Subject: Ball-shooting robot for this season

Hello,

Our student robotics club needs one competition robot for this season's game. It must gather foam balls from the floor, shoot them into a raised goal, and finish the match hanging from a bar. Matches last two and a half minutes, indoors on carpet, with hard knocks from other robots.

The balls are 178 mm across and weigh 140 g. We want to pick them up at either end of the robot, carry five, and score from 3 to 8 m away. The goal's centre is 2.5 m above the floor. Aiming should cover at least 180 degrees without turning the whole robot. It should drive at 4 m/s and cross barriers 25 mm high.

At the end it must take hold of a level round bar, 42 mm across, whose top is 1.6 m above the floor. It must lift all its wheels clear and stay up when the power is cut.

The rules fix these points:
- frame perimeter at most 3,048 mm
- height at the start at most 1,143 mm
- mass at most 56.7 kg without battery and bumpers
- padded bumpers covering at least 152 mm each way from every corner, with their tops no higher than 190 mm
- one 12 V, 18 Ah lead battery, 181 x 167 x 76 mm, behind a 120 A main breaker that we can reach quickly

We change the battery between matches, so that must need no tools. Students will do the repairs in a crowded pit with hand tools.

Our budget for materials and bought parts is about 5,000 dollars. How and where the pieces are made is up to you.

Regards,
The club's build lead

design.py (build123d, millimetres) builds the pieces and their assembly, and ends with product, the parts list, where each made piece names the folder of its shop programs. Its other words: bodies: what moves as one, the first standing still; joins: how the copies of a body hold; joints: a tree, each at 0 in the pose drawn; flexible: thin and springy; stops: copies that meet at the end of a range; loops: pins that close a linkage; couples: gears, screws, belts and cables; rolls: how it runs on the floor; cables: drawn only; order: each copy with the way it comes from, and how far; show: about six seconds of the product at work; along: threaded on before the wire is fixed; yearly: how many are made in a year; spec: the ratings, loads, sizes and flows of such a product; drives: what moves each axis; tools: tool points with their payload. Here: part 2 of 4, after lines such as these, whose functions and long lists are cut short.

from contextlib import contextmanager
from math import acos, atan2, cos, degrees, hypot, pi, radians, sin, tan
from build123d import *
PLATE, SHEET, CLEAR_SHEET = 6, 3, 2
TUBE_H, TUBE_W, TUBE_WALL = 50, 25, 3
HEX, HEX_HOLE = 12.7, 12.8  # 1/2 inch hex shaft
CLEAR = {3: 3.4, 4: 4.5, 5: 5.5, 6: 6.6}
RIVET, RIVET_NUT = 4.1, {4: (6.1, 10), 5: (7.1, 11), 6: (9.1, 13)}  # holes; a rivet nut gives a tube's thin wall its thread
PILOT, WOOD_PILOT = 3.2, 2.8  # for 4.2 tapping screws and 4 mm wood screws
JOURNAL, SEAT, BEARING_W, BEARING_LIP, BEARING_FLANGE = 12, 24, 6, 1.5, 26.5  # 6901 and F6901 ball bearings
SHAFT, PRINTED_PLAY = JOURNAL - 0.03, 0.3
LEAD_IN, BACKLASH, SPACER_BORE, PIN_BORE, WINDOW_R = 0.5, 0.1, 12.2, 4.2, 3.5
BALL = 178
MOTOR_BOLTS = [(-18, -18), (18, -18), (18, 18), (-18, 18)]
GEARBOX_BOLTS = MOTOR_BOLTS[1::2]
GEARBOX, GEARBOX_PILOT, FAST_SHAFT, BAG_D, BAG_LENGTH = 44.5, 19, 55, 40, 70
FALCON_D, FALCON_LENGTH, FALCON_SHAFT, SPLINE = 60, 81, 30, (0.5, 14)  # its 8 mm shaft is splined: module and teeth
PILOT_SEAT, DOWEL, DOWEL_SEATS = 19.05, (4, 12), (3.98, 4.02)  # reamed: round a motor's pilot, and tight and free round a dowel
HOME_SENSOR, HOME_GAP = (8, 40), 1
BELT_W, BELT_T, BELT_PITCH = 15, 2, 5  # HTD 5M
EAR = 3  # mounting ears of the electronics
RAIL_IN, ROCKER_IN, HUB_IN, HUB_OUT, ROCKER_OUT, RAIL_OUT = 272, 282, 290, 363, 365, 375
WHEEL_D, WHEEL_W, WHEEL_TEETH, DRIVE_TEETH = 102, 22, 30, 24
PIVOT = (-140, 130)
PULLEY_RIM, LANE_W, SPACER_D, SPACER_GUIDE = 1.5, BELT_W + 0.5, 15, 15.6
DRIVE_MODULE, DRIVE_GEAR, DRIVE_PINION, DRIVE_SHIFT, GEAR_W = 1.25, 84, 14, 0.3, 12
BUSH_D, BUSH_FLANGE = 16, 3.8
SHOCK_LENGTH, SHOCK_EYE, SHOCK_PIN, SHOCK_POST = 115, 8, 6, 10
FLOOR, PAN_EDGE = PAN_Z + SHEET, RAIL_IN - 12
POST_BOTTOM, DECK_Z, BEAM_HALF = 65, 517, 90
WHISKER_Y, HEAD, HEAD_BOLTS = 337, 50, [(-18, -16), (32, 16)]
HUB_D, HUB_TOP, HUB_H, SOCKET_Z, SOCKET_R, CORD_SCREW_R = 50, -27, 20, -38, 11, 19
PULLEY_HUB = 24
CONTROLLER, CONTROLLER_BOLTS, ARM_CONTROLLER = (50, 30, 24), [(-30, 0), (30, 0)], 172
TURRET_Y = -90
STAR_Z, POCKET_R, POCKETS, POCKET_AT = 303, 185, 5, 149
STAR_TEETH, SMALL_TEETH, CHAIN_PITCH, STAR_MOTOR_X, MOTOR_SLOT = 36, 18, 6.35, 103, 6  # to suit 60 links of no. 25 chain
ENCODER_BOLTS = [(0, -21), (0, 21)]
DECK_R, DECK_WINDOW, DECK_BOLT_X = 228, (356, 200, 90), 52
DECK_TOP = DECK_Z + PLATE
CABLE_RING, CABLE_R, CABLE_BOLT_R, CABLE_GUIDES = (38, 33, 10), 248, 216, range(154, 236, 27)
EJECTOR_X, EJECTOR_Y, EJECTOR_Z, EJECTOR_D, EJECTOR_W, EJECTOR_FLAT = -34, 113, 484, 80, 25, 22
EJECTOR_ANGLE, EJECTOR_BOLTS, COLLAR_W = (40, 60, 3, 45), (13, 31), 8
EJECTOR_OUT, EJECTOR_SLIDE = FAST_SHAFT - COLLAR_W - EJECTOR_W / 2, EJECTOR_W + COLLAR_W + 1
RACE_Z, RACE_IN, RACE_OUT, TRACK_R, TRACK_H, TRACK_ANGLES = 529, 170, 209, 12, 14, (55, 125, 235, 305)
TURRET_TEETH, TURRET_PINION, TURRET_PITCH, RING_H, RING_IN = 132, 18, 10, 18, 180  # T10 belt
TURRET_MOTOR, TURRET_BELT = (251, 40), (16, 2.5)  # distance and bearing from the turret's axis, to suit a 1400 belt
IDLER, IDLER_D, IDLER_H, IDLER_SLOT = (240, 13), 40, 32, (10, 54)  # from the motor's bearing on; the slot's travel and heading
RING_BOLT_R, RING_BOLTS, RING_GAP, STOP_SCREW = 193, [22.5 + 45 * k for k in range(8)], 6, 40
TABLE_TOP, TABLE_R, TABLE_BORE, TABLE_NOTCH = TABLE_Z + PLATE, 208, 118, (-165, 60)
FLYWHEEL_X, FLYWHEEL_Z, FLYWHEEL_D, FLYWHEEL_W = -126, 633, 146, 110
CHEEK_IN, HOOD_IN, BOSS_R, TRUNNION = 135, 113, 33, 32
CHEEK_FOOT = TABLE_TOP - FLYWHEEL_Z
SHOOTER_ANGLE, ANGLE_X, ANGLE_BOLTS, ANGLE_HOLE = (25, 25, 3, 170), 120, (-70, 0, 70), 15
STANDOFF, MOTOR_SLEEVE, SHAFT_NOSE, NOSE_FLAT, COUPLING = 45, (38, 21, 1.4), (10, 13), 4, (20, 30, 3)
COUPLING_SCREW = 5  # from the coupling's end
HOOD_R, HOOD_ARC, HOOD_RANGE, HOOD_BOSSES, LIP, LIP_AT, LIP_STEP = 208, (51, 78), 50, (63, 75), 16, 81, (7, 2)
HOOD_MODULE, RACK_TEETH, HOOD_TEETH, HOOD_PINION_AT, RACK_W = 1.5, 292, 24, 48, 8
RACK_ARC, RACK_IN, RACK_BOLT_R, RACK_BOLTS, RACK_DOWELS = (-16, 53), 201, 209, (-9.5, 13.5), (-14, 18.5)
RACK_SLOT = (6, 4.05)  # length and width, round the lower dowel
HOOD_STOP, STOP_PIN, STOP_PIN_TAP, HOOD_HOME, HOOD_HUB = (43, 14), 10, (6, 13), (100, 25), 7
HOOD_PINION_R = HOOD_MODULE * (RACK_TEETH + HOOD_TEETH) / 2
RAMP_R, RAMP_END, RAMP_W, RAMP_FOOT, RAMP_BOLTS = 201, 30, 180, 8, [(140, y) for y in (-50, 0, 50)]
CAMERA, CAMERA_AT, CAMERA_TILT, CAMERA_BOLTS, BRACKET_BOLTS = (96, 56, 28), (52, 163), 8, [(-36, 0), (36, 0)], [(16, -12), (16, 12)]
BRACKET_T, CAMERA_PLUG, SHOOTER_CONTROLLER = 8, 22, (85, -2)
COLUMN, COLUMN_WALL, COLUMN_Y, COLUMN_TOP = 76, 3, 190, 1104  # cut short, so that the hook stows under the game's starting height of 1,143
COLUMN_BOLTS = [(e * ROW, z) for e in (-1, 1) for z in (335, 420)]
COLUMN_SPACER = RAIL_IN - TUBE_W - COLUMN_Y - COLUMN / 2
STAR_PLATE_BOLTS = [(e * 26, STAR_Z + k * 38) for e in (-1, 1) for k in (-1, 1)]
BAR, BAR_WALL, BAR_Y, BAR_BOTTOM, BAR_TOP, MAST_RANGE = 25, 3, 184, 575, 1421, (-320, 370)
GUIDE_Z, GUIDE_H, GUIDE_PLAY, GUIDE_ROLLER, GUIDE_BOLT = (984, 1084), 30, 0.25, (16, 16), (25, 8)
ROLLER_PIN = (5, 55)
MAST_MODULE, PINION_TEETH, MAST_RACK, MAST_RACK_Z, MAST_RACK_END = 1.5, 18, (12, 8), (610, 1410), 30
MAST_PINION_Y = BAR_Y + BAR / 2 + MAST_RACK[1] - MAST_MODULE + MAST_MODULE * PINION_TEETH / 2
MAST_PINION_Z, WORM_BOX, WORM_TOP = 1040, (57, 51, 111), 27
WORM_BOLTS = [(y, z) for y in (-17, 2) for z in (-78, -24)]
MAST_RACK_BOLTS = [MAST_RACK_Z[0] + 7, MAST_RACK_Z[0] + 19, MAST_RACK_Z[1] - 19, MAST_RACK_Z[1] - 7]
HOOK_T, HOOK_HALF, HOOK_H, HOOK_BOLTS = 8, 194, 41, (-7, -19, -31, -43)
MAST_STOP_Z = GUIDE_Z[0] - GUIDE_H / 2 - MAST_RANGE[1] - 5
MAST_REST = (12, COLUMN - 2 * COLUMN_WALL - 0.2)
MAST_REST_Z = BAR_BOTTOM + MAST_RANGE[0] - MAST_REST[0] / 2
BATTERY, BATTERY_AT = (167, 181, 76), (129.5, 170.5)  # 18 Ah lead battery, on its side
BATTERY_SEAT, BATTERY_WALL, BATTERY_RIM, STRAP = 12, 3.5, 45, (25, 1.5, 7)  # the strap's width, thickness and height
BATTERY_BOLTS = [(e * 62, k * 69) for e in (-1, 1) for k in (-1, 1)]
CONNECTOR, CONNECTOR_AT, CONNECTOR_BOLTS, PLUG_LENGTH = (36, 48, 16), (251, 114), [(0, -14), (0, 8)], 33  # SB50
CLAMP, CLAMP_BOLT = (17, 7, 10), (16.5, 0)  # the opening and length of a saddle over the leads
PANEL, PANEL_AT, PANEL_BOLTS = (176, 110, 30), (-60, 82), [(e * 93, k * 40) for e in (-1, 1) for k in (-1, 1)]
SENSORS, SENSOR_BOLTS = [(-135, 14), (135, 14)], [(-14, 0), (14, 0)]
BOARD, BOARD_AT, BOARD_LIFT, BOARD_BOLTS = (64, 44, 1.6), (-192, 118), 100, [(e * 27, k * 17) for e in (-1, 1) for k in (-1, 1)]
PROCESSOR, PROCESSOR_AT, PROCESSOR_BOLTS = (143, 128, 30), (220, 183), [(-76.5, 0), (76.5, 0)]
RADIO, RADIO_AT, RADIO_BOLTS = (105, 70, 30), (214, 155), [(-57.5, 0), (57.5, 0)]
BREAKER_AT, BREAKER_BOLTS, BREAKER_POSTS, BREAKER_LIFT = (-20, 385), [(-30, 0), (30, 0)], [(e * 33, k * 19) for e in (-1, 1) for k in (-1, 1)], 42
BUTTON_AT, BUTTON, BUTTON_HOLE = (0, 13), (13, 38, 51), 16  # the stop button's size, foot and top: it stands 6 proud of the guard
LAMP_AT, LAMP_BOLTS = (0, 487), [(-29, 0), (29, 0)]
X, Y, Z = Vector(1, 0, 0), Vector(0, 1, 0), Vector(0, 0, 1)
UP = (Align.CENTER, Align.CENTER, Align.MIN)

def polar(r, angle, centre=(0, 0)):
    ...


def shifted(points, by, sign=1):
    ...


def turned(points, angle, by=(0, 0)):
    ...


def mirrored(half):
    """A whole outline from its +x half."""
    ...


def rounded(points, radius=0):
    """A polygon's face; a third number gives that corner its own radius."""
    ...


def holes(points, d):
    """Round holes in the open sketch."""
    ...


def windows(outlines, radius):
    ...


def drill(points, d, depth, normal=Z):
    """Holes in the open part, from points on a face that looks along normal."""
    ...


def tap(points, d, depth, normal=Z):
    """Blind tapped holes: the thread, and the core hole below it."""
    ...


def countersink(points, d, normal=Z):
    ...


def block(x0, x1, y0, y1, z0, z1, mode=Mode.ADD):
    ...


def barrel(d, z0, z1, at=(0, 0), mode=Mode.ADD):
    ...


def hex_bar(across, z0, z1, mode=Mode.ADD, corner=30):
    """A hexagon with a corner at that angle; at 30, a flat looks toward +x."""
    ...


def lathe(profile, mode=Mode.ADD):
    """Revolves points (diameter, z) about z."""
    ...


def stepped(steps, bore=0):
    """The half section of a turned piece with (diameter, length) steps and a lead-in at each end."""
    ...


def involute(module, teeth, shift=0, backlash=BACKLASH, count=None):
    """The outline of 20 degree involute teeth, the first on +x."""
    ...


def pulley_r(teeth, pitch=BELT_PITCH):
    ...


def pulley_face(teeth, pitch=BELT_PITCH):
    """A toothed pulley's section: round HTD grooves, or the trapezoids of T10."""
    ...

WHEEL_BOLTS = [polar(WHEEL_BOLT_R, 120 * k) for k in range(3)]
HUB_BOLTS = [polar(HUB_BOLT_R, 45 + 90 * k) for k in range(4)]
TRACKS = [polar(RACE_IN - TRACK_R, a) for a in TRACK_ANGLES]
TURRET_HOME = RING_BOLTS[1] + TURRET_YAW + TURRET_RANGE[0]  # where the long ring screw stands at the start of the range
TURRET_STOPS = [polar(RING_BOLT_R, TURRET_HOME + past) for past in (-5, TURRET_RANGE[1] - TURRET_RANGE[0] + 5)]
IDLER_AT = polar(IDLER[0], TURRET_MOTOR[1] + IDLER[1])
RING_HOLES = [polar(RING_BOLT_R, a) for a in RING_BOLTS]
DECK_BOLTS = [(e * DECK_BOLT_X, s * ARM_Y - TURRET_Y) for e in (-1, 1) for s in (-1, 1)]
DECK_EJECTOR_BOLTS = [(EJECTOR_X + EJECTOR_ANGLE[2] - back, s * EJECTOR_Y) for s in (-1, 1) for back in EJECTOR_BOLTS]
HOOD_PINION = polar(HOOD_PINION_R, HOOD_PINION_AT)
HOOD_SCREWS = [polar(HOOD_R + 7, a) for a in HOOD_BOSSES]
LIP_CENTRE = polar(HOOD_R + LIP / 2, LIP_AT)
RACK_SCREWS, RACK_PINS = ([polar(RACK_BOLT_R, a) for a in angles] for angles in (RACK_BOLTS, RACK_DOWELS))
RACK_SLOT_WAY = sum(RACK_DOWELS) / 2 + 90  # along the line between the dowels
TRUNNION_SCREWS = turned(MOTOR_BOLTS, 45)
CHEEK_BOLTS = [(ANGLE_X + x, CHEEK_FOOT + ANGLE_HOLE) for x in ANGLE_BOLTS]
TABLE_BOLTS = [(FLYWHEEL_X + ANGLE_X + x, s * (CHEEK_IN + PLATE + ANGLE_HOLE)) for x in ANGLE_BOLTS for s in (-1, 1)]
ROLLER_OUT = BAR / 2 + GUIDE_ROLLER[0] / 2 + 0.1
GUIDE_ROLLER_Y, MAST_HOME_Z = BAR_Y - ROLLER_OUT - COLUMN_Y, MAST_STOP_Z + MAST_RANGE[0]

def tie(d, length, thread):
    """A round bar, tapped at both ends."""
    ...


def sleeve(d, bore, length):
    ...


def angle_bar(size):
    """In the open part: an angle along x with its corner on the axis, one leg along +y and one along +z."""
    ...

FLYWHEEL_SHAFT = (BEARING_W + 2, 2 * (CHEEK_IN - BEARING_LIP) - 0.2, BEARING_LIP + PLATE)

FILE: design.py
def make_star_mount():
    """On the column: the ball wheel's right bearing, and its gearmotor, which slides in slots to take up the chain."""
    motor = (STAR_MOTOR_X, STAR_Z)
    with BuildPart() as mount:
        with BuildSketch():
            add(rounded(shifted([(-38, -48), (38, -48), (STAR_MOTOR_X + 30, -28), (STAR_MOTOR_X + 30, 28), (38, 48), (-38, 48)], (0, STAR_Z)), 6))
            holes([(0, STAR_Z)], SEAT)
            holes(STAR_PLATE_BOLTS, CLEAR[5])
            for points, d in (([motor], GEARBOX_PILOT + 0.5), (shifted(GEARBOX_BOLTS, motor), CLEAR[5])):
                with Locations(*points):
                    SlotCenterToCenter(MOTOR_SLOT, d, mode=Mode.SUBTRACT)
        extrude(amount=PLATE)
    return mount.part


def make_deck():
    """Drawn about the turret's axis; two tongues pass the column to the right beam."""
    motor, back, column = polar(*TURRET_MOTOR), RAIL_IN - TURRET_Y, COLUMN_Y - COLUMN / 2 - TURRET_Y - 0.3
    with BuildPart() as deck:
        with BuildSketch():
            Circle(DECK_R)
            add(rounded(mirrored([(100, 150), (66, column), (66, back)]), 6))
            add(rounded(turned([(170, -70), (TURRET_MOTOR[0] + 34, -34), (TURRET_MOTOR[0] + 34, 34), (245, 80), (170, 80)], TURRET_MOTOR[1]), 15))
            windows([mirrored([(COLUMN / 2 + 0.3, column), (COLUMN / 2 + 0.3, back + 1)])], 0)
            RectangleRounded(*DECK_WINDOW, mode=Mode.SUBTRACT)
            with Locations((EJECTOR_X + EJECTOR_OUT + EJECTOR_SLIDE / 2, 0)):  # room for the ejector wheels to slide onto their shafts
                RectangleRounded(EJECTOR_W + EJECTOR_SLIDE + 8, 2 * EJECTOR_Y + 54, 5, mode=Mode.SUBTRACT)
            with Locations(IDLER_AT):
                SlotCenterToCenter(IDLER_SLOT[0], CLEAR[6], TURRET_MOTOR[1] + IDLER_SLOT[1], mode=Mode.SUBTRACT)
            holes([polar(RING_BOLT_R, TURRET_HOME)], HOME_SENSOR[0])
            holes([motor], GEARBOX_PILOT + 0.5)
            holes(DECK_BOLTS + shifted(GEARBOX_BOLTS, motor), CLEAR[5])
            holes(TRACKS, 6)
            holes(TURRET_STOPS + DECK_EJECTOR_BOLTS, 5)
            holes([polar(CABLE_BOLT_R, a) for a in CABLE_GUIDES], 4)
        extrude(amount=PLATE)
    return deck.part


def make_cable_guide():
    """A slit ring on the deck's rim, drawn from the turret's axis and the deck's underside."""
    outside, bore, width = CABLE_RING
    with BuildPart() as guide:
        with BuildSketch(Plane.XZ):
            add(rounded([(CABLE_BOLT_R - 6, -EAR), (CABLE_R, -EAR), (CABLE_R, 0), (CABLE_BOLT_R - 6, 0)]))
            with Locations((CABLE_R, PLATE / 2)):
                Circle(outside / 2)
                Circle(bore / 2, mode=Mode.SUBTRACT)
                Rectangle(4, outside, align=(Align.CENTER, Align.MAX), mode=Mode.SUBTRACT)
        extrude(amount=width / 2, both=True)
        drill([(CABLE_BOLT_R, 0, 0)], CLEAR[4], EAR)
    return guide.part


def make_ejector_bracket():
    wall, axis = EJECTOR_ANGLE[2], DECK_Z - EJECTOR_Z
    with BuildPart() as bracket:
        angle_bar(EJECTOR_ANGLE)
        drill([(0, back, wall) for back in EJECTOR_BOLTS], CLEAR[5], wall)
        drill([(0, wall, axis)], GEARBOX_PILOT + 0.5, wall, Y)
        drill([(x, wall, axis + z) for x, z in GEARBOX_BOLTS], CLEAR[5], wall, Y)
    return bracket.part


def make_ejector_wheel():
    """Parks with its flat toward the balls, which pass untouched; in one turn its ribbed rim lifts a ball until the flywheel has it."""
    with BuildPart() as wheel:
        with BuildSketch() as outline:
            Circle(EJECTOR_D / 2)
            split(bisect_by=Plane.YZ.offset(EJECTOR_FLAT), keep=Keep.BOTTOM)
            fillet(outline.vertices().group_by(Axis.X)[-1], 8)
            holes([polar(EJECTOR_D / 2 + 1, a) for a in range(78, 283, 12)], 5)
            holes([polar(24, a) for a in range(90, 271, 45)], 14)
        extrude(amount=EJECTOR_W / 2, both=True)
        hex_bar(HEX + PRINTED_PLAY, -EJECTOR_W, EJECTOR_W, Mode.SUBTRACT)
    return wheel.part


# ---- Turret and shooter
def make_race_ring():
    with BuildPart() as ring:
        with BuildSketch():
            Circle(RACE_OUT)
            holes([(0, 0)], 2 * RACE_IN)
            holes(RING_HOLES, 5)
        extrude(amount=PLATE)
    return ring.part


def make_turret_pulley():
    with BuildPart() as pulley:
        with BuildSketch():
            add(pulley_face(TURRET_TEETH, TURRET_PITCH))
            holes([(0, 0)], 2 * RING_IN)
            holes(RING_HOLES, CLEAR[5])
        extrude(amount=RING_H)
    return pulley.part


def make_ring_spacer():
    return sleeve(12, CLEAR[5], RING_GAP)


def make_turret_table():
    with BuildPart() as table:
        with BuildSketch():
            Circle(TABLE_R)
            holes([(0, 0)], 2 * TABLE_BORE)
            windows([[(x, e * TABLE_NOTCH[1]) for x, e in ((0, -1), (TABLE_NOTCH[0], -1), (TABLE_NOTCH[0], 1), (0, 1))]], 8)  # the flywheel dips into it
            holes(RING_HOLES, CLEAR[5])
            holes(TABLE_BOLTS + RAMP_BOLTS, 5)
        extrude(amount=PLATE)
    return table.part


def make_shooter_cheek():
    """The hood's stop pin runs in its slot."""
    r, start = HOOD_STOP
    with BuildPart() as cheek:
        with BuildSketch():
            add(rounded([(-12, -10, 0), (-5, -45, 20), (-25, CHEEK_FOOT, 0), (215, CHEEK_FOOT, 0), (215, 22), (224, 22), (224, 77), (190, 77), (190, 62, 5), (142, 40, 60), (0, 28, 0)], 3))
            Circle(BOSS_R)
            holes([(0, 0)], SEAT)
            SlotArc(Edge.make_circle(r, start_angle=start - HOOD_RANGE, end_angle=start), STOP_PIN + 0.4, mode=Mode.SUBTRACT)
            holes(MOTOR_BOLTS, CLEAR[5])
            holes(TRUNNION_SCREWS, CLEAR[4])
            holes(RACK_SCREWS, CLEAR[6])
            holes(RACK_PINS, DOWEL_SEATS[0])
            holes([polar(15, 45 + 90 * k, RACK_SCREWS[1]) for k in range(4)], 3.2)
            holes([HOOD_HOME], HOME_SENSOR[0])
            holes(CHEEK_BOLTS, 5)
            holes(shifted(CONTROLLER_BOLTS, SHOOTER_CONTROLLER), 4)
        extrude(amount=PLATE)
    return cheek.part


def make_stop_pin():
    with BuildPart() as pin:
        lathe(stepped([(STOP_PIN, CHEEK_IN - HOOD_IN)]))
        tap([(0, 0, 0)], *STOP_PIN_TAP, -Z)
    return pin.part


def make_shooter_angle():
    wall = SHOOTER_ANGLE[2]
    with BuildPart() as angle:
        angle_bar(SHOOTER_ANGLE)
        drill([(x, ANGLE_HOLE, wall) for x in ANGLE_BOLTS], CLEAR[5], wall)
        drill([(x, wall, ANGLE_HOLE) for x in ANGLE_BOLTS], CLEAR[5], wall, Y)
    return angle.part


TRUNNION_COLLAR = CHEEK_IN - HOOD_IN - PLATE - 0.3


def make_trunnion():
    """Centred by the bearing's flange; the hood turns on its nose, and the flywheel's shaft passes through it. The motor's screws pass right through, and bear on the cheek."""
    with BuildPart() as trunnion:
        lathe(stepped([(2 * BOSS_R - 2, TRUNNION_COLLAR), (TRUNNION, PLATE + 0.3)], 18))
        drill([(0, 0, 0)], BEARING_FLANGE + PRINTED_PLAY, 3, -Z)
        drill([(x, y, TRUNNION_COLLAR) for x, y in MOTOR_BOLTS], 9.5, TRUNNION_COLLAR)
        drill([(x, y, 0) for x, y in TRUNNION_SCREWS], PILOT, 13, -Z)
    return trunnion.part


def make_motor_standoff():
    return sleeve(9.5, CLEAR[5], STANDOFF)


SLEEVE_STEPS = [(SEAT - 0.04, MOTOR_SLEEVE[2]), (MOTOR_SLEEVE[0], STANDOFF - 0.1)]
SLEEVE_DEPTH = MOTOR_SLEEVE[2] + STANDOFF - 5


def make_motor_sleeve():
    """Lines the motor up with the shaft: its spigot stands in the cheek's bearing seat, and the motor's pilot in its far end."""
    bore = MOTOR_SLEEVE[1]
    with BuildPart() as tube:
        lathe(stepped(SLEEVE_STEPS, PILOT_SEAT))
        lathe([(0, 0), (bore, 0), (bore, SLEEVE_DEPTH), (0, SLEEVE_DEPTH + 0.3 * bore)], Mode.SUBTRACT)
        drill([(MOTOR_SLEEVE[0] / 2, 0, MOTOR_SLEEVE[2] + COUPLING[2] + COUPLING_SCREW)], CLEAR[5], MOTOR_SLEEVE[0] / 2, X)  # for the coupling's set screw
    return tube.part


def make_flywheel_shaft():
    """Steel, so that it whirls only above the motor's top speed; the flat on its nose drives the coupling."""
    (first, length, last), (nose, reach) = FLYWHEEL_SHAFT, SHAFT_NOSE
    tip = length + last + reach
    with BuildPart() as shaft:
        lathe([(d, z - first) for d, z in stepped([(SHAFT, first + length + last), (nose - 0.03, reach)])])
        hex_bar(HEX, 0, length, corner=0)
        block(NOSE_FLAT, nose, -nose, nose, tip - reach + 1, tip, Mode.SUBTRACT)
    return shaft.part


def make_hood_plate():
    ear = turned([(HOOD_R + 14, -34), (HOOD_PINION_R + 26, -26, 8), (HOOD_PINION_R + 26, 26, 8), (HOOD_R + 14, 36)], HOOD_PINION_AT)
    with BuildPart() as plate:
        with BuildSketch():
            add(rounded([(*polar(BOSS_R, -52), 0), polar(HOOD_R, 34), *ear, polar(HOOD_R + LIP + 2, 73), polar(HOOD_R + LIP + 2, LIP_AT + 3), (*polar(BOSS_R, 164), 0)], 5))
            Circle(BOSS_R)
            holes([(0, 0)], TRUNNION + 0.5)
            holes([HOOD_PINION], PILOT_SEAT)
            holes([polar(*HOOD_STOP)], CLEAR[6])
            holes(MOTOR_BOLTS, CLEAR[5])  # a key reaches the screws of the flywheel's motor
            holes([LIP_CENTRE, *turned(GEARBOX_BOLTS, HOOD_PINION_AT, HOOD_PINION)], CLEAR[5])
            holes(HOOD_SCREWS, CLEAR[4])
            holes(turned(BRACKET_BOLTS, -CAMERA_TILT, CAMERA_AT), 4)
        extrude(amount=PLATE)
    return plate.part


def band(inner, outer, arc):
    """The face between two radii over a range of angles."""
    return revolve(Face(Wire.make_polygon([(inner, 0, 0), (outer, 0, 0), (outer, 0, 1), (inner, 0, 1)])), Axis.Z, arc[1] - arc[0], mode=Mode.PRIVATE).faces().sort_by(Axis.Z)[0].rotate(Axis.Z, arc[0])


def make_hood_shell():
    """The curved wall that the ball rolls on, with two ribs that take the screws."""
    with BuildPart() as shell:
        extrude(band(HOOD_R, HOOD_R + 5, HOOD_ARC), HOOD_IN, both=True)
        for at in HOOD_SCREWS:
            barrel(12, -HOOD_IN, HOOD_IN, at)
        for s in (-1, 1):
            drill([(x, y, s * HOOD_IN) for x, y in HOOD_SCREWS], PILOT, 14, s * Z)
    return shell.part


LIP_SECTION = shifted([(0, 0), (LIP, 0), (LIP, LIP - LIP_STEP[1]), (LIP - LIP_STEP[0], LIP - LIP_STEP[1]), (LIP - LIP_STEP[0], LIP), (0, LIP)], (LIP / 2, LIP / 2), -1)


def make_hood_lip():
    """A step runs along its front."""
    with BuildPart() as lip:
        extrude(rounded(LIP_SECTION), HOOD_IN, both=True)
        for s in (-1, 1):
            tap([(0, 0, s * HOOD_IN)], 5, 12, s * Z)
    return lip.part


def make_hood_rack():
    """The upper dowel locates it in a reamed hole; the lower one only keeps it from turning, in a slot that points at the upper."""
    first, last = (round(a * RACK_TEETH / 360) for a in RACK_ARC)
    teeth = involute(HOOD_MODULE, RACK_TEETH, backlash=0.3, count=range(first, last + 1))
    ends = [polar(RACK_IN, k * 360 / RACK_TEETH) for k in (last + 0.4, first - 0.4)]
    with BuildPart() as rack:
        with BuildSketch():
            with BuildLine():
                Polyline(ends[1], *teeth, ends[0])
                RadiusArc(*ends, RACK_IN)
            make_face()
            holes(RACK_SCREWS, 6)
            holes(RACK_PINS[1:], DOWEL_SEATS[1])
            with Locations(RACK_PINS[0]):
                SlotOverall(*RACK_SLOT, rotation=RACK_SLOT_WAY, mode=Mode.SUBTRACT)
            holes([polar(RACK_BOLT_R, a) for a in range(23, RACK_ARC[1], 5)], 4.5)
        extrude(amount=RACK_W)
    return rack.part


def make_hood_pinion():
    """The hexagon drives it, and a set screw in its hub keeps it on."""
    with BuildPart() as pinion:
        extrude(rounded(involute(HOOD_MODULE, HOOD_TEETH)), RACK_W)
        barrel(PULLEY_HUB, RACK_W, RACK_W + HOOD_HUB)
        hex_bar(HEX_HOLE, 0, RACK_W + HOOD_HUB, Mode.SUBTRACT, 0)
        drill([(0, PULLEY_HUB / 2, RACK_W + HOOD_HUB / 2)], 4, PULLEY_HUB / 2, Y)
    return pinion.part


def make_ball_ramp():
    """Leads the rising ball onto the flywheel, inside the hood's path; ribs beside the ball and under the hood's motor stiffen it."""
    half, wall, rib, depth = RAMP_W / 2, 5, 6, 23
    knee, toe = (RAMP_R + 1, -28), (RAMP_R + 19, CHEEK_FOOT)
    bolt, top = RAMP_BOLTS[0][0] - FLYWHEEL_X, CHEEK_FOOT + RAMP_FOOT
    heel = bolt + 30
    with BuildPart() as ramp:
        extrude(band(RAMP_R, RAMP_R + wall, (0, RAMP_END)), half, both=True)
        extrude(rounded([(RAMP_R, 0), knee, toe, (heel, CHEEK_FOOT), (heel, top), (toe[0] + 4, top), (knee[0] + 6, knee[1]), (RAMP_R + wall, 0)]), half, both=True)
        for s in (-1, 1):
            side = Pos(Z=s * (half - rib / 2))
            extrude(side * band(RAMP_R - depth, RAMP_R, (0, RAMP_END)), rib / 2, both=True)
            extrude(side * rounded([(RAMP_R - depth, 0), (RAMP_R, 0), knee, toe, (toe[0] - depth, CHEEK_FOOT)]), rib / 2, both=True)
            for place in (side, Pos(Z=s * 25)):
                extrude(place * rounded([(knee[0] + 6, -38), (toe[0] + 2, top - 2), (heel, top - 2), (heel, top), (bolt - 20, -38)]), rib / 2, both=True)
        drill([(bolt, top, y) for _, y in RAMP_BOLTS], CLEAR[5], RAMP_FOOT, Y)
    return ramp.part


CAMERA_MID = 2 + CAMERA[0] / 2


def make_camera_bracket():
    """x runs back from the camera's back, z outward from the hood plate."""
    with BuildPart() as bracket:
        block(0, BRACKET_T, -27, 27, 0, CAMERA[0] + 2)
        block(0, 24, -20, 20, 0, BRACKET_T)
        drill([(x, y, BRACKET_T) for x, y in BRACKET_BOLTS], CLEAR[4], BRACKET_T)
        drill([(BRACKET_T, y, CAMERA_MID + z) for z, y in CAMERA_BOLTS], CLEAR[4], BRACKET_T, X)
    return bracket.part


# ---- Climber
def column_windows(normal):
    """The windows in the wall that looks along normal, as (across, height) outlines; across is x or y from the column's centre."""
    truss = [[(e * 25, z + 38), (e * 25, z - 38), (-e * 25, z)] for k, z in enumerate([*range(865, 560, -58), *range(215, 90, -58)]) for e in [(-1) ** (k + 1)]]
    box = lambda a0, a1, z0, z1: [(a0, z0), (a1, z0), (a1, z1), (a0, z1)]
    rollers = [box(-11, 11, z - 9, z + 9) for z in GUIDE_Z]
    corner = [(across, GUIDE_Z[0] - drop) for across, drop in ((-24, 24), (28, 24), (28, 60))]
    if normal == -Y:
        return truss + rollers + [corner]
    if normal == Y:
        return truss + [box(-12, 22, MAST_PINION_Z - 18, MAST_PINION_Z + 18), corner]
    return truss + ([*[shifted(window, (BAR_Y - COLUMN_Y, 0)) for window in rollers], box(-28, -2, MAST_PINION_Z - 10, MAST_PINION_Z + 24)] if normal == -X else [])


GUIDE_SCREWS = [(-Y, (e * GUIDE_BOLT[0], -COLUMN / 2, GUIDE_BOLT[1])) for e in (-1, 1)] + [(-X, (-COLUMN / 2, y, -GUIDE_BOLT[1])) for y in (-GUIDE_BOLT[0], GUIDE_BOLT[0])]
COLUMN_GUIDE_SCREWS = [(normal, Vector(point) + Z * z) for z, count in zip(GUIDE_Z, (3, 4)) for normal, point in GUIDE_SCREWS[:count]]  # the gearbox covers the eighth


def make_column():
    """z is the height above the floor."""
    half, inner, pinion = COLUMN / 2, COLUMN / 2 - COLUMN_WALL, MAST_PINION_Y - COLUMN_Y
    with BuildPart() as column:
        block(-half, half, -half, half, FLOOR, COLUMN_TOP)
        block(-inner, inner, -inner, inner, FLOOR, COLUMN_TOP, Mode.SUBTRACT)
        for normal, plane in ((-Y, Plane.XZ), (Y, Plane.XZ), (-X, Plane.YZ), (X, Plane.YZ)):
            faces = [Pos(normal * inner) * plane.from_local_coords(rounded(outline, WINDOW_R)) for outline in column_windows(normal)]
            extrude(faces, COLUMN_WALL, dir=normal, mode=Mode.SUBTRACT)
        for normal, point in COLUMN_GUIDE_SCREWS:
            drill([point], CLEAR[6], COLUMN_WALL, normal)
        drill([(-half, BAR_Y - COLUMN_Y, MAST_HOME_Z)], HOME_SENSOR[0], COLUMN_WALL, -X)
        drill([(x, half, z) for x, z in COLUMN_BOLTS], RIVET_NUT[6][0], COLUMN_WALL, Y)
        drill([(x, -half, z) for x, z in STAR_PLATE_BOLTS], RIVET_NUT[5][0], COLUMN_WALL, -Y)
        drill([(-half, pinion + y, MAST_PINION_Z + z) for y, z in WORM_BOLTS], RIVET_NUT[5][0], COLUMN_WALL, -X)
        drill([(-half, pinion, MAST_PINION_Z)], 17, COLUMN_WALL, -X)
        drill([(half, pinion, MAST_PINION_Z)], BUSH_D, COLUMN_WALL, X)
        for e in (-1, 1):
            drill([(e * half, BAR_Y - COLUMN_Y, MAST_REST_Z)], CLEAR[6], COLUMN_WALL, e * X)
    return column.part


def make_column_spacer():
    with BuildPart() as spacer:
        block(-TUBE_H / 2, TUBE_H / 2, COLUMN_BOLTS[0][1] - 12, COLUMN_BOLTS[1][1] + 12, 0, COLUMN_SPACER)
        drill([(x, z, COLUMN_SPACER) for x, z in COLUMN_BOLTS], CLEAR[6], COLUMN_SPACER)
    return spacer.part


def make_mast_rest():
    """Spans the column's inside; the stowed bar stands on it."""
    return tie(*MAST_REST, 6)


def make_mast_guide():
    """Fits the column. One roller backs the rack, and two at the bar's sides take the moment of the hook's load; the column's walls shut their pins in."""
    half, bore, y = COLUMN / 2 - COLUMN_WALL - GUIDE_PLAY, BAR / 2 + GUIDE_PLAY, BAR_Y - COLUMN_Y
    r, w = GUIDE_ROLLER[0] / 2 + 1, GUIDE_ROLLER[1] / 2 + 0.3
    with BuildPart() as guide:
        Box(2 * half, 2 * half, GUIDE_H)
        chamfer(guide.edges().filter_by(Axis.Z), 2)
        block(-BAR / 2 - 1, BAR / 2 + 1, y - bore, y + bore, -GUIDE_H, GUIDE_H, Mode.SUBTRACT)
        block(-MAST_RACK[0] / 2 - 1, MAST_RACK[0] / 2 + 1, y, y + bore + MAST_RACK[1] + 1, -GUIDE_H, GUIDE_H, Mode.SUBTRACT)
        block(-w, w, -half, y, -r, r, Mode.SUBTRACT)
        block(-half, half, y - w, y + w, -r, r, Mode.SUBTRACT)
        drill([(half, GUIDE_ROLLER_Y, 0)], ROLLER_PIN[0] + 0.1, ROLLER_PIN[1] + 0.2, X)
        drill([(e * ROLLER_OUT, half, 0) for e in (-1, 1)], ROLLER_PIN[0] + 0.1, ROLLER_PIN[1] + 0.2, Y)
        for normal, point in GUIDE_SCREWS:
            drill([point], 4.8, 17, normal)
    return guide.part


def make_mast_bar():
    """z is the height above the floor."""
    half, inner = BAR / 2, BAR / 2 - BAR_WALL
    hook = [(0, -half, BAR_TOP + z) for z in HOOK_BOLTS]
    with BuildPart() as bar:
        block(-half, half, -half, half, BAR_BOTTOM, BAR_TOP)
        block(-inner, inner, -inner, inner, BAR_BOTTOM, BAR_TOP, Mode.SUBTRACT)
        drill(hook, CLEAR[4], BAR_WALL, -Y)
        countersink(hook, 9, -Y)
        drill([(0, half, z) for z in MAST_RACK_BOLTS], RIVET_NUT[4][0], BAR_WALL, Y)
        drill([(-half, 0, MAST_STOP_Z)], RIVET_NUT[6][0], BAR_WALL, -X)
    return bar.part


MAST_PITCH = pi * MAST_MODULE
MAST_GAPS = [MAST_PINION_Z + k * MAST_PITCH for k in range(-200, 200) if MAST_RACK_Z[0] + MAST_RACK_END < MAST_PINION_Z + k * MAST_PITCH < MAST_RACK_Z[1] - MAST_RACK_END]


def make_mast_rack():
    """Its back is on y = 0; z is the height above the floor."""
    width, height = MAST_RACK
    top, bottom = (MAST_PITCH / 4 + 0.05 + k * MAST_MODULE * tan(radians(20)) for k in (1, -1.25))
    root = height - 2.25 * MAST_MODULE
    teeth = [p for z in MAST_GAPS for p in ((height, z - top), (root, z - bottom), (root, z + bottom), (height, z + top))]
    points = [(0, height, z) for z in MAST_RACK_BOLTS]
    with BuildPart() as rack:
        extrude(Plane.YZ * rounded([(0, MAST_RACK_Z[0]), (height, MAST_RACK_Z[0]), *teeth, (height, MAST_RACK_Z[1]), (0, MAST_RACK_Z[1])]), width / 2, both=True)
        drill(points, CLEAR[4], height, Y)
        countersink(points, 9, Y)
    return rack.part


MAST_PINION_HUB, KEY = (22, 10), 4
KEYWAY = [(x, e * (KEY / 2 + 0.02)) for x, e in ((0, -1), (0, 1), (-7.8, 1), (-7.8, -1))]  # DIN 6885


def make_mast_pinion():
    with BuildPart() as pinion:
        extrude(rounded(involute(MAST_MODULE, PINION_TEETH)), MAST_RACK[0])
        barrel(MAST_PINION_HUB[0], MAST_RACK[0], MAST_RACK[0] + MAST_PINION_HUB[1])
        barrel(JOURNAL, 0, MAST_RACK[0] + MAST_PINION_HUB[1], mode=Mode.SUBTRACT)
        extrude(rounded(KEYWAY), MAST_RACK[0] + MAST_PINION_HUB[1], mode=Mode.SUBTRACT)
        drill([(MAST_PINION_HUB[0] / 2, 0, MAST_RACK[0] + MAST_PINION_HUB[1] / 2)], 5, MAST_PINION_HUB[0] / 2, X)
    return pinion.part


def make_hook():
    """Drawn from the top of the bar; either end catches the climbing rung."""
    tang = BAR / 2 - BAR_WALL - 0.2
    half = [(tang, HOOK_BOLTS[-1] - 8, 2), (tang, 0, 0), (BAR / 2 + 3, 0, 0), (116, 22, 14), (138, 9, 14), (131, -8, 3), (142, -13, 4), (HOOK_HALF + 6, HOOK_H, 5)]
    pockets = [[(15, 8), (62, 19), (62, 35), (15, 35)], [(69, 21), (112, 30), (112, 35), (69, 35)], [(124, 35), (124, 29), (150, 9), (178, 35)]]
    with BuildPart() as hook:
        with BuildSketch():
            add(rounded(half + [(-x, z, r) for x, z, r in half[::-1]]))
            windows([[(e * x, z) for x, z in pocket] for pocket in pockets for e in (-1, 1)], 2)
            holes([(0, z) for z in HOOK_BOLTS], 4)
            holes([(e * x, z) for x, z in ((65.5, 37), (118, 36), (187, 36.5)) for e in (-1, 1)], 3.2)
        extrude(amount=HOOK_T)
    return hook.part


# ---- Battery holder, cable clamps and sensor board
def make_battery_tray():
    """The battery lies on a ledge, above the nuts; its strap passes under it, through a slot in each wall."""
    x, y, ledge = BATTERY[0] / 2 + 0.5, BATTERY[1] / 2 + 0.5, 8
    width, t, low = STRAP
    with BuildPart() as tray:
        extrude(rounded(mirrored([(x + BATTERY_WALL, -y - BATTERY_WALL), (x + BATTERY_WALL, y + BATTERY_WALL)]), BATTERY_WALL), BATTERY_RIM)
        block(-x, x, -y, y, BATTERY_SEAT, BATTERY_RIM, Mode.SUBTRACT)
        block(ledge - x, x - ledge, ledge - y, y - ledge, EAR, BATTERY_SEAT, Mode.SUBTRACT)
        extrude(rounded(mirrored([(50, -56), (50, 56)]), 10), EAR, mode=Mode.SUBTRACT)
        block(-2 * x, 2 * x, -width / 2 - PRINTED_PLAY, width / 2 + PRINTED_PLAY, low - t - 1, low, Mode.SUBTRACT)
        drill([(*p, EAR) for p in BATTERY_BOLTS], CLEAR[4], EAR)
    return tray.part


def make_cable_clamp():
    """The leads run along y, under its arch."""
    width, height, length = CLAMP
    with BuildPart() as clamp:
        block(-width / 2 - EAR, width / 2 + EAR, -length / 2, length / 2, 0, height + EAR)
        block(0, CLAMP_BOLT[0] + 5, -length / 2, length / 2, 0, EAR)
        block(-width / 2, width / 2, -length, length, 0, height, Mode.SUBTRACT)
        drill([(*CLAMP_BOLT, EAR)], CLEAR[4], EAR)
    return clamp.part


def make_sensor_board():
    with BuildPart() as board:
        with BuildSketch():
            Rectangle(*BOARD[:2])
            holes(BOARD_BOLTS, 3.2)
        extrude(amount=BOARD[2])
    return board.part

# ---- Bought parts, to their catalogue sizes
def make_screw(kind, d, length):
    """The origin is on the face that bears on the work; the shank points to -z."""
    tip = [(0, -length), (0.77 * d, -length), (d, 0.12 * d - length)]
    button, socket = {3: 5.7, 4: 7.6, 5: 9.5, 6: 10.5}.get(d), {4: 7, 5: 8.5, 6: 10}.get(d)
    with BuildPart() as screw:
        if kind == "ISO7380":
            lathe([*tip, (d, 0), (button, 0), (button, 0.08 * d), (0.9 * button, 0.22 * d), (0.42 * button, 0.55 * d), (0, 0.55 * d)])
            hex_bar(0.6 * d, 0.15 * d, d, Mode.SUBTRACT)
        elif kind == "ISO4762":
            lathe([*tip, (d, 0), (socket, 0), (socket, 0.9 * d), (0.9 * socket, d), (0, d)])
            hex_bar(0.8 * d, 0.45 * d, d, Mode.SUBTRACT)
        elif kind == "ISO10642":
            lathe([*tip, (d, -0.62 * d), (2.24 * d, 0), (0, 0)])
            hex_bar(0.6 * d, -0.44 * d, 0, Mode.SUBTRACT)
        elif kind == "ISO7380-2":
            lathe([*tip, (d, 0), (2.27 * d, 0), (2.27 * d, 0.2 * d), (1.67 * d, 0.2 * d), (0.8 * d, 0.55 * d), (0, 0.55 * d)])
            hex_bar(0.6 * d, 0.15 * d, d, Mode.SUBTRACT)
        elif kind == "TAPPING":
            lathe([(0, -length), (0.2 * d, -length), (d, 0.8 * d - length), (d, 0), (1.9 * d, 0), (1.9 * d, 0.48 * d), (1.25 * d, 0.83 * d), (0, 0.83 * d)])
        elif kind == "WOOD":
            lathe([(0, -length), (0.3, -length), (d, 1.2 * d - length), (d, -d / 2), (2 * d, 0), (0, 0)])
        else:
            lathe([*tip, (d, 0), (0, 0)])
    return screw.part


def make_nut(d):
    flats, hexagon, height = {3: (5.5, 2.4, 4), 4: (7, 3.2, 5), 6: (10, 5.2, 7)}[d]
    with BuildPart() as nut:
        hex_bar(flats, 0, hexagon)
        barrel(0.9 * flats, hexagon, height)
        barrel(d, 0, height, mode=Mode.SUBTRACT)
    return nut.part


def make_rivet(d, grip):
    head = [(1.75 * d, 0), (1.5 * d, 0.3 * d), (0.8 * d, 0.55 * d), (0, 0.6 * d)]
    return make_round(*[(w, -grip - z) for w, z in head[::-1]], (d, -grip), (d, 0), *head)


def make_rivet_nut(d):
    outside, length = RIVET_NUT[d]
    return make_round((d, -length), (outside, -length), (outside, 0), (d, 0))


def make_stud(d, length):
    return make_round((0, 0), (d, 0), (d, length - 0.12 * d), (0.77 * d, length), (0, length))


def make_round(*profile):
    with BuildPart() as part:
        lathe(profile)
    return part.part


def make_ring(outside, bore, height, edge=0):
    """A bearing's ring has its edges broken, outside if edge is positive and else in the bore."""
    out, inside = max(edge, 0), max(-edge, 0)
    half = list(dict.fromkeys([(bore, inside), (bore + 2 * inside, 0), (outside - 2 * out, 0), (outside, out)]))
    return make_round(*half, *[(d, height - z) for d, z in half[::-1]])


def make_flanged(outside, bore, height, flange, lip):
    """The flange lies below z = 0."""
    return make_round((bore, -lip), (flange, -lip), (flange, 0), (outside, 0), (outside, height - 0.3), (outside - 0.6, height), (bore, height))


def make_falcon():
    with BuildPart() as motor:
        lathe([(8.1, 2), (GEARBOX_PILOT, 2), (GEARBOX_PILOT, 0), (FALCON_D, 0), (FALCON_D, -56), (50, -59), (48, -FALCON_LENGTH), (0, -FALCON_LENGTH), (0, -40), (8.1, -40)])
        drill([(x, y, 0) for x, y in MOTOR_BOLTS], 5, 10)
    return motor.part


def spline(z0, z1, play=0, mode=Mode.ADD):
    """In the open part: the teeth of a Falcon's shaft, or their bore."""
    module, teeth = SPLINE
    tooth = [(module * (teeth / 2 + up) + play, e * half * 360 / teeth) for up, e, half in ((-1, -1, 0.35), (1, -1, 0.15), (1, 1, 0.15), (-1, 1, 0.35))]
    extrude(Pos(Z=z0) * rounded([polar(r, a + 360 * k / teeth) for k in range(teeth) for r, a in tooth]), z1 - z0, dir=Z, mode=mode)


def make_falcon_rotor():
    with BuildPart() as rotor:
        barrel(8, -39.9, 4)
        spline(4, FALCON_SHAFT)
    return rotor.part


def make_motor_pinion():
    with BuildPart() as pinion:
        extrude(rounded(involute(DRIVE_MODULE, DRIVE_PINION, DRIVE_SHIFT)), GEAR_W)
        spline(0, GEAR_W, -0.015, Mode.SUBTRACT)
    return pinion.part


def gearbox_stages(length):
    """In the open part: a planetary gearbox below z = 0, and the BAG motor behind it."""
    half = GEARBOX / 2
    extrude(rounded(mirrored([(half, -half), (half, half)]), 4), length, dir=-Z)
    back = -length - BAG_LENGTH
    lathe([(0, -length), (BAG_D, -length), (BAG_D, back + 8), (BAG_D + 1, back + 8), (BAG_D + 1, back + 2), (14, back + 2), (12, back), (0, back)])


def make_gearmotor(length):
    with BuildPart() as case:
        gearbox_stages(length)
        barrel(GEARBOX_PILOT, 0, 2.5)
        barrel(12.1, -20, 2.5, mode=Mode.SUBTRACT)
        drill([(x, y, 0) for x, y in MOTOR_BOLTS], 5, 10)
    return case.part


def make_gearmotor_output(length):
    with BuildPart() as shaft:
        barrel(12, -19.9, 2.6)
        hex_bar(HEX, 2.6, length)
        drill([(0, 0, length)], 5, 12)
    return shaft.part


def bevel_gear(near):
    """A mitre gear on z whose teeth face the origin."""
    with BuildPart() as gear:
        lathe([(0, near), (2 * near - 2, near), (2 * near + 10, near + 6), (2 * near + 10, near + 8), (0, near + 8)])
        with Locations((0, 0, near + 1)), PolarLocations(near + 3, 15):
            Box(8, 1.8, 8, mode=Mode.SUBTRACT)
    return gear.part


def make_whisker_gearmotor():
    """x runs up the arm; the bevel pair shows through the windows of the head."""
    half, head = HEAD / 2, make_round((0, 0), (8, 0), (7, 1.5), (3, 2.4), (3, 1), (0, 1))
    with BuildPart() as stages:
        gearbox_stages(55)
    with BuildPart() as case:
        block(-half, 42, -half, half, -half, half)
        add(Plane((42, 0, 0), x_dir=Z, z_dir=-X) * stages.part)
        barrel(40, 4 - half, half - 4, mode=Mode.SUBTRACT)
        extrude(Plane.XZ * rounded([(-15, -11), (20, -11), (20, 18), (-15, 18)], 5), half, both=True, mode=Mode.SUBTRACT)
        extrude(Plane.YZ * rounded(mirrored([(13, -16), (13, 18)]), 5), half, dir=-X, mode=Mode.SUBTRACT)
        add(Plane.YZ * bevel_gear(12.5))
        barrel(12.1, -half, half, mode=Mode.SUBTRACT)
        drill([(0, 0, half)], 28, 1)
        for s in (-1, 1):
            drill([(u, s * half, w) for u, w in HEAD_BOLTS], 5, 7, s * Y)
            for w in (-12, 12):  # the screws that hold the stages together
                add(Plane((52, s * GEARBOX / 2, w), z_dir=s * Y) * head)
    return case.part


def make_whisker_output():
    with BuildPart() as shaft:
        barrel(12, HUB_TOP + 1.5, HEAD / 2 - 1)
        hex_bar(HEX, HUB_TOP - HUB_H + 4, HUB_TOP + 1.5)
        add(Rot(180, 0, 0) * bevel_gear(12.5))
        drill([(0, 0, HUB_TOP - HUB_H + 4)], 5, 12, -Z)
    return shaft.part


def make_wheel(omni=False):
    width = WHEEL_W
    with BuildPart() as wheel:
        lathe([(20, 4), (SEAT, 4), (SEAT, 0), (WHEEL_D - 4, 0), (WHEEL_D, 2), (WHEEL_D, width - 2), (WHEEL_D - 4, width), (80, width), (76, 10), (46, 10), (44, width),
               (SEAT - 0.1, width), (SEAT - 0.1, width - BEARING_W), (20, width - BEARING_W)])
        drill([(x, y, width) for x, y in WHEEL_BOLTS], 8.6, width - PLATE)
        drill([(x, y, width) for x, y in WHEEL_BOLTS], CLEAR[4], width)
        for row in range(2 * omni):
            with Locations((0, 0, row * width)), PolarLocations(WHEEL_D / 2, 8, 22.5 * row):
                Box(16, 12, width, mode=Mode.SUBTRACT)
    return wheel.part


def belt_loop(wheels, grow):
    """The face inside a band round wheels (x, y, r), taken anticlockwise; one with a negative r presses on the band's back."""
    pairs = list(zip(wheels, wheels[1:] + wheels[:1]))
    leaves = [degrees(atan2(b[1] - a[1], b[0] - a[0]) - acos((a[2] - b[2]) / hypot(b[0] - a[0], b[1] - a[1]))) for a, b in pairs]
    edges = []
    for k, (a, b) in enumerate(pairs):
        wrap = (leaves[k] - leaves[k - 1]) % 360 - 360 * (a[2] < 0)
        arc = [polar(a[2] + grow, leaves[k - 1] + part * wrap, a) for part in (0, 0.5, 1)]
        edges += [Edge.make_three_point_arc(*arc), Edge.make_line(arc[2], polar(b[2] + grow, leaves[k], b))]
    return Face(Wire(edges))


def make_belt(wheels, width=BELT_W, thickness=BELT_T):
    with BuildPart() as belt:
        extrude(belt_loop(wheels, thickness), width, dir=Z)
        extrude(belt_loop(wheels, 0.02), width, dir=Z, mode=Mode.SUBTRACT)
    return belt.part


def drive_belt(axle):
    return make_belt([(0, 0, pulley_r(DRIVE_TEETH)), (hypot(axle[0] - PIVOT[0], axle[1] - PIVOT[1]), 0, pulley_r(WHEEL_TEETH))])


def turret_belt():
    wheels = [(0, 0, pulley_r(TURRET_TEETH, TURRET_PITCH)), (TURRET_MOTOR[0], 0, pulley_r(TURRET_PINION, TURRET_PITCH))]
    return make_belt([*wheels, (*polar(*IDLER), -IDLER_D / 2 - TURRET_BELT[1] - 0.02)], *TURRET_BELT)


def make_idler():
    return make_round((6.1, 0), (14, 0), (14, 13), (IDLER_D, 13), (IDLER_D, IDLER_H), (6.1, IDLER_H))


CHAIN = (5.8, 3.2, 1.5, 3.3)  # ANSI 25: height of the links, width between them, width of each side, diameter of the bushes
SPROCKET_W = CHAIN[1] + 2 * CHAIN[2]


def sprocket_r(teeth):
    return CHAIN_PITCH / 2 / sin(pi / teeth)


def make_star_chain():
    height, inside, side, bush = CHAIN
    wheels = [(0, 0, sprocket_r(STAR_TEETH)), (STAR_MOTOR_X, 0, sprocket_r(SMALL_TEETH))]
    runs = belt_loop(wheels, 0).edges().filter_by(GeomType.LINE)
    with BuildPart() as chain:
        extrude(belt_loop(wheels, height / 2), SPROCKET_W, dir=Z)
        extrude(belt_loop(wheels, 0.02 - height / 2), SPROCKET_W, dir=Z, mode=Mode.SUBTRACT)
        extrude(Pos(Z=side) * belt_loop(wheels, height), inside, dir=Z, mode=Mode.SUBTRACT)
        with Locations(*[run @ (0.5 + k * CHAIN_PITCH / run.length) for run in runs for k in range(-4, 5)]):
            Cylinder(bush / 2, SPROCKET_W, align=UP)
    return chain.part


def hex_bore(top):
    """In the open part: a hub above that height, whose set screw lies along +x."""
    barrel(PULLEY_HUB, top, top + 8)
    hex_bar(HEX_HOLE, 0, top + 8, Mode.SUBTRACT)
    drill([(PULLEY_HUB / 2, 0, top + 4)], 4, PULLEY_HUB / 2, X)


def make_sprocket(teeth):
    r, (height, inside, side, bush) = sprocket_r(teeth), CHAIN
    with BuildPart() as sprocket:
        barrel(2 * r + bush - 0.3, side + 0.2, side + inside - 0.2)
        drill([(*polar(r + 0.4, 360 * k / teeth), SPROCKET_W) for k in range(teeth)], bush + 0.8, SPROCKET_W)
        barrel(2 * r - height, 0, SPROCKET_W)
        hex_bore(SPROCKET_W)
    return sprocket.part


PINION_W = TURRET_BELT[0] + 5


def make_turret_pinion():
    flange = 2 * pulley_r(TURRET_PINION, TURRET_PITCH) + 6
    with BuildPart() as pulley:
        barrel(flange, 0, PULLEY_RIM)
        extrude(pulley_face(TURRET_PINION, TURRET_PITCH), PINION_W)
        barrel(flange, PINION_W - PULLEY_RIM, PINION_W)
        hex_bore(PINION_W)
    return pulley.part


def make_hex_hub():
    with BuildPart() as hub:
        barrel(56, 0, 6)
        barrel(PULLEY_HUB, 6, 14)
        hex_bar(HEX_HOLE, 0, 14, Mode.SUBTRACT)
        drill([(x, y, 6) for x, y in HUB_BOLTS], 4, 6)
        drill([(PULLEY_HUB / 2, 0, 10)], 4, PULLEY_HUB / 2, X)
    return hub.part


def make_collar():
    with BuildPart() as collar:
        barrel(PULLEY_HUB, 0, COLLAR_W)
        hex_bar(HEX_HOLE, 0, COLLAR_W, Mode.SUBTRACT)
        drill([(PULLEY_HUB / 2, 0, COLLAR_W / 2)], 4, PULLEY_HUB / 2, X)
    return collar.part


def make_flywheel():
    half = FLYWHEEL_W / 2
    side = [(FLYWHEEL_D, half - 1), (FLYWHEEL_D - 2, half), (FLYWHEEL_D - 10, half), (FLYWHEEL_D - 10, half - 1), (50, half - 1),
            (50, half + 4), (PULLEY_HUB, half + 4), (PULLEY_HUB, half + 14), (0, half + 14)]
    with BuildPart() as wheel:
        lathe([(d, -z) for d, z in side[::-1]] + side)
        hex_bar(HEX_HOLE, -FLYWHEEL_W, FLYWHEEL_W, Mode.SUBTRACT)
        for s in (-1, 1):
            drill([(PULLEY_HUB / 2, 0, s * (half + 9))], 4, PULLEY_HUB / 2, X)
            with Locations((0, 0, s * (half + 4))), PolarLocations(19, 6, 30):  # the screws of its hubs and of its side plates
                Cylinder(3.5, 6)
            with Locations((0, 0, s * (half - 1))), PolarLocations(FLYWHEEL_D / 2 - 8, 8):
                Cylinder(2.5, 4)
    return wheel.part


def make_coupling():
    """Two hubs with a soft spider between their jaws, drawn as one: a D bore with a set screw for the shaft and a splined one for the motor."""
    d, length, _ = COUPLING
    with BuildPart() as coupling:
        lathe([(0, 0), (d, 0), (d, 11), (d - 2, 11), (d - 2, 19), (d, 19), (d, length), (0, length)])
        with BuildSketch():
            Circle(SHAFT_NOSE[0] / 2 + 0.01)
            split(bisect_by=Plane.YZ.offset(NOSE_FLAT + 0.02), keep=Keep.BOTTOM)
        extrude(amount=11, mode=Mode.SUBTRACT)
        spline(11, length, -0.015, Mode.SUBTRACT)
        drill([(d / 2, 0, COUPLING_SCREW)], 4, d / 2, X)
    return coupling.part


def shock_eye():
    """In the open part: an eye about z at the origin."""
    barrel(12, 0.2, 0.2 + SHOCK_EYE)
    barrel(SHOCK_PIN, -SHOCK_EYE, 2 * SHOCK_EYE, mode=Mode.SUBTRACT)


def make_shock_case():
    """Its eye is at the origin; the rod leaves along +x."""
    case = make_round((0, 4), (7.5, 4), (7.5, 9), (24, 11), (24, 20), (20, 20), (20, 66), (24, 66), (24, 72), (12, 76), (5.1, 76), (5.1, 20), (0, 20))
    with BuildPart() as shock:
        add(Plane((0, 0, 0.2 + SHOCK_EYE / 2), z_dir=X) * case)
        shock_eye()
    return shock.part


def make_shock_rod():
    rod = make_round((0, 4), (7.5, 4), (7.5, 12), (5, 12), (5, 67), (0, 67))
    with BuildPart() as shock:
        add(Plane((0, 0, 0.2 + SHOCK_EYE / 2), z_dir=X) * rod)
        shock_eye()
    return shock.part


def make_track_roller():
    low, high, groove = RACE_Z - DECK_TOP - 0.1, RACE_Z - DECK_TOP + PLATE + 0.3, 2 * TRACK_R - 0.2
    return make_round((6.1, 0), (12, 0), (12, 3), (32, 3), (32, low), (groove, low), (groove, high), (32, high), (32, TRACK_H), (6.1, TRACK_H))


WORM_BOTTOM = WORM_TOP - WORM_BOX[2]
WORM_SHAFT = COLUMN + 4


def make_worm_gearbox():
    """Its output lies along x through the origin; it bears on the column at x = 0."""
    depth, width, _ = WORM_BOX
    with BuildPart() as box:
        block(-depth, 0, -width / 2, width / 2, WORM_BOTTOM, WORM_TOP)
        chamfer(box.edges().filter_by(Axis.Z), 1)
        add(Plane((-depth, 0, 0), z_dir=-X) * make_ring(30, 12.1, 8))
        drill([(0, 0, 0)], 12.1, depth + 8, X)
        drill([(0, y, z) for y, z in WORM_BOLTS], CLEAR[5], depth, X)
        drill([(-depth / 2 + e * 12, -width / 2, WORM_BOTTOM + up) for e in (-1, 1) for up in (16, 38)], 8, 2, -Y)
        drill([(-depth, e * 18, k * 18) for e in (-1, 1) for k in (-1, 1) if (e, k) != (-1, -1)], 6, 2, -X)
    return box.part


def make_worm_output():
    with BuildPart() as shaft:
        lathe([(d, z - WORM_BOX[0] - 10) for d, z in stepped([(JOURNAL - 0.02, WORM_BOX[0] + 10 + WORM_SHAFT)])])
        block(-7.5, -3.5, -KEY / 2, KEY / 2, COLUMN / 2 - 5, COLUMN / 2 + 15)
    return shaft.part


def make_worm_adapter():
    with BuildPart() as adapter:
        extrude(rounded(mirrored([(25, -25), (25, 25)]), 10), 22, dir=-Z)
    return adapter.part


def make_worm_motor():
    return make_round((0, 0), (FALCON_D, 0), (FALCON_D, -3), (FALCON_D - 2, -3), (FALCON_D - 2, -4), (FALCON_D, -4), (FALCON_D, -56), (50, -59), (48, -FALCON_LENGTH), (0, -FALCON_LENGTH))


def housing(size, bolts, d=4, radius=3):
    """In the open part: a case standing on z = 0, with an ear for each screw."""
    extrude(rounded(mirrored([(size[0] / 2, -size[1] / 2), (size[0] / 2, size[1] / 2)]), radius), size[2])
    for x, y in bolts:
        block(-abs(x) - d - 1, abs(x) + d + 1, y - d - 2, y + d + 2, 0, EAR)
    drill([(x, y, EAR) for x, y in bolts], CLEAR[d], EAR)


def make_controller():
    """Its leads are moulded in."""
    with BuildPart() as case:
        housing(CONTROLLER, CONTROLLER_BOLTS)
        for x in range(-18, 19, 6):
            block(x - 1.2, x + 1.2, -CONTROLLER[1], CONTROLLER[1], CONTROLLER[2] - 3, CONTROLLER[2], Mode.SUBTRACT)
    return case.part


PANEL_FUSED, PANEL_CAN = (-36, -24, -12), 0


def panel_output(k):
    return 19 * (k % 8 - 3.5), 47 if k < 8 else -47


def make_panel():
    with BuildPart() as case:
        housing(PANEL, PANEL_BOLTS)
        with Locations((0, 0, PANEL[2])), GridLocations(19, 50, 8, 2):
            Box(8, 28, 14, align=UP)
        drill([(*panel_output(k), PANEL[2]) for k in range(16)], 11, 0.5)  # lever terminals
        drill([(-PANEL[0] / 2, y, 18) for y in PANEL_FUSED + (PANEL_CAN,)], 8, 0.5, -X)
    return case.part


def make_processor():
    length, width, height = PROCESSOR
    with BuildPart() as case:
        housing(PROCESSOR, PROCESSOR_BOLTS, radius=8)
        for s in (-1, 1):
            block(-length / 2 + 10, length / 2 - 10, s * (width / 2 - 7) - 7, s * (width / 2 - 7) + 7, height - 8, height, Mode.SUBTRACT)
            drill([(x, s * (width / 2 - 7), height - 8) for x in range(-50, 51, 20)], 7, 4)
        drill([(-length / 2 + 14, y, height) for y in (-30, 0, 30)], 9, 2)
    return case.part


def make_gyro():
    with BuildPart() as case:
        extrude(rounded(mirrored([(32, -24), (32, 24)]), 3), 20)
    return case.part


def make_radio():
    with BuildPart() as case:
        housing(RADIO, RADIO_BOLTS, radius=12)
    return case.part


def make_sensor():
    with BuildPart() as case:
        housing((18, 14, 28), SENSOR_BOLTS, 3, 2)
        drill([(0, -7, z) for z in (12, 21)], 6, 1, -Y)
    return case.part


def make_encoder():
    with BuildPart() as case:
        housing((30, 30, 12), turned(ENCODER_BOLTS, 90), 3)
        barrel(16, 0, 5, mode=Mode.SUBTRACT)
    return case.part


BREAKER_STUDS = [(-12, -14), (12, -14)]


def make_breaker():
    """Rubber boots cover its two studs and the lugs on them."""
    with BuildPart() as case:
        housing((46, 44, 22), BREAKER_BOLTS)
        block(-14, 14, 0, 22, 22, BUTTON[1])
        block(10, 22, -6, -2, 22, BUTTON[1])  # the lever that switches it on
        for x, y in BREAKER_STUDS:
            barrel(15, 22, 34, (x, y))
            block(x - 5.5, x + 5.5, y - 14, y, 22, 32)
    return case.part


def make_lamp():
    with BuildPart() as lamp:
        housing((20, 20, 10), LAMP_BOLTS)
        lathe([(0, 0), (44, 0), (44, 26), (42, 26), (42, 56), (34, 65), (18, 69), (0, 70)])
    return lamp.part


def make_camera():
    """Its back is on z = 0, and it looks along +z between two groups of lamps."""
    length, width, depth = CAMERA
    with BuildPart() as camera:
        extrude(rounded(mirrored([(length / 2, -width / 2), (length / 2, width / 2)]), 5), depth)
        drill([(0, 8, depth)], 14, 3)
        drill([(e * x, y, depth) for e in (-1, 1) for x, y in ((20, 17), (20, 8), (20, -1), (29, 8))], 5, 1.5)
        drill([(e * 42, k * 22, depth) for e in (-1, 1) for k in (-1, 1)], 4, 1.5)
        drill([(x, y, 0) for x, y in CAMERA_BOLTS], 4, 8, -Z)
        block(-32, -16, -width / 2 - 3, -width / 2, 8, 22)  # the network socket, and the plug in it
        block(-30, -18, -width / 2 - CAMERA_PLUG, -width / 2, 10, 20)
        block(10, 36, -width / 2, -width / 2 + 2, 9, 19, Mode.SUBTRACT)
        for e in (-1, 1):
            extrude(Plane.YZ.offset(e * length / 2) * rounded([(-12, 8), (12, 8), (12, 20), (-12, 20)], 3), 2, both=True, mode=Mode.SUBTRACT)
    return camera.part


BATTERY_POLES = [(e * 76, 62) for e in (-1, 1)]  # y and z


def make_battery():
    with BuildPart() as battery:
        Box(*BATTERY, align=UP)
        fillet(battery.edges().filter_by(Axis.X), 3)
        for y, z in BATTERY_POLES:
            block(BATTERY[0] / 2, BATTERY[0] / 2 + 14, y - 7, y + 7, z - 6, z + 6)
    return battery.part


def make_battery_strap():
    """Drawn from the tray's underside, with its buckle on top."""
    (width, t, low), x, top = STRAP, BATTERY[0] / 2, BATTERY_SEAT + BATTERY[2]
    wall = x + 0.5 + BATTERY_WALL
    inside = rounded(mirrored([(wall, low), (wall, BATTERY_RIM), (x, top)]))
    with BuildPart() as strap:
        extrude(Plane.XZ * offset(inside, t, mode=Mode.PRIVATE), width / 2, both=True)
        extrude(Plane.XZ * inside, width / 2, both=True, mode=Mode.SUBTRACT)
        block(25, 70, -16, 16, top, top + 9)
        block(50, 70, -13, 13, top + 9, top + 12)
    return strap.part


def make_connector():
    """The socket; the plug enters its upper end."""
    width, length, height = CONNECTOR
    with BuildPart() as socket:
        extrude(rounded(mirrored([(width / 2, -length / 2), (width / 2, length / 2)]), 2), height)
        block(2 - width / 2, width / 2 - 2, length / 2 - 9, length / 2, 2, height - 2, Mode.SUBTRACT)
        drill([(*p, height) for p in CONNECTOR_BOLTS], CLEAR[4], height)
    return socket.part


def make_battery_plug():
    """Drawn about its socket."""
    width, length, height = CONNECTOR
    with BuildPart() as plug:
        block(-width / 2, width / 2, length / 2, length / 2 + PLUG_LENGTH, 0.5, height)
        block(2.1 - width / 2, width / 2 - 2.1, length / 2 - 9, length / 2, 2.1, height - 2.1)
    return plug.part


def make_thin_nut():
    with BuildPart() as nut:
        hex_bar(13, 0, 4, corner=0)
        barrel(HOME_SENSOR[0], 0, 4, mode=Mode.SUBTRACT)
    return nut.part


def make_grommet():
    """Its groove takes a plate between z = 0 and its thickness."""
    flange, bore, lip = PILOT_SEAT + 3, 11, 2
    return make_round((bore, -lip), (flange - 2, -lip), (flange, 0), (PILOT_SEAT, 0), (PILOT_SEAT, PLATE), (flange, PLATE), (flange - 2, PLATE + lip), (bore, PLATE + lip))


def make_board_standoff():
    with BuildPart() as standoff:
        hex_bar(8, 0, BOARD_LIFT)
        drill([(0, 0, 0)], 3, 9, -Z)
        drill([(0, 0, BOARD_LIFT)], 3, 8)
    return standoff.part


def make_ball():
    with BuildPart() as ball:
        Sphere(BALL / 2)
    return ball.part
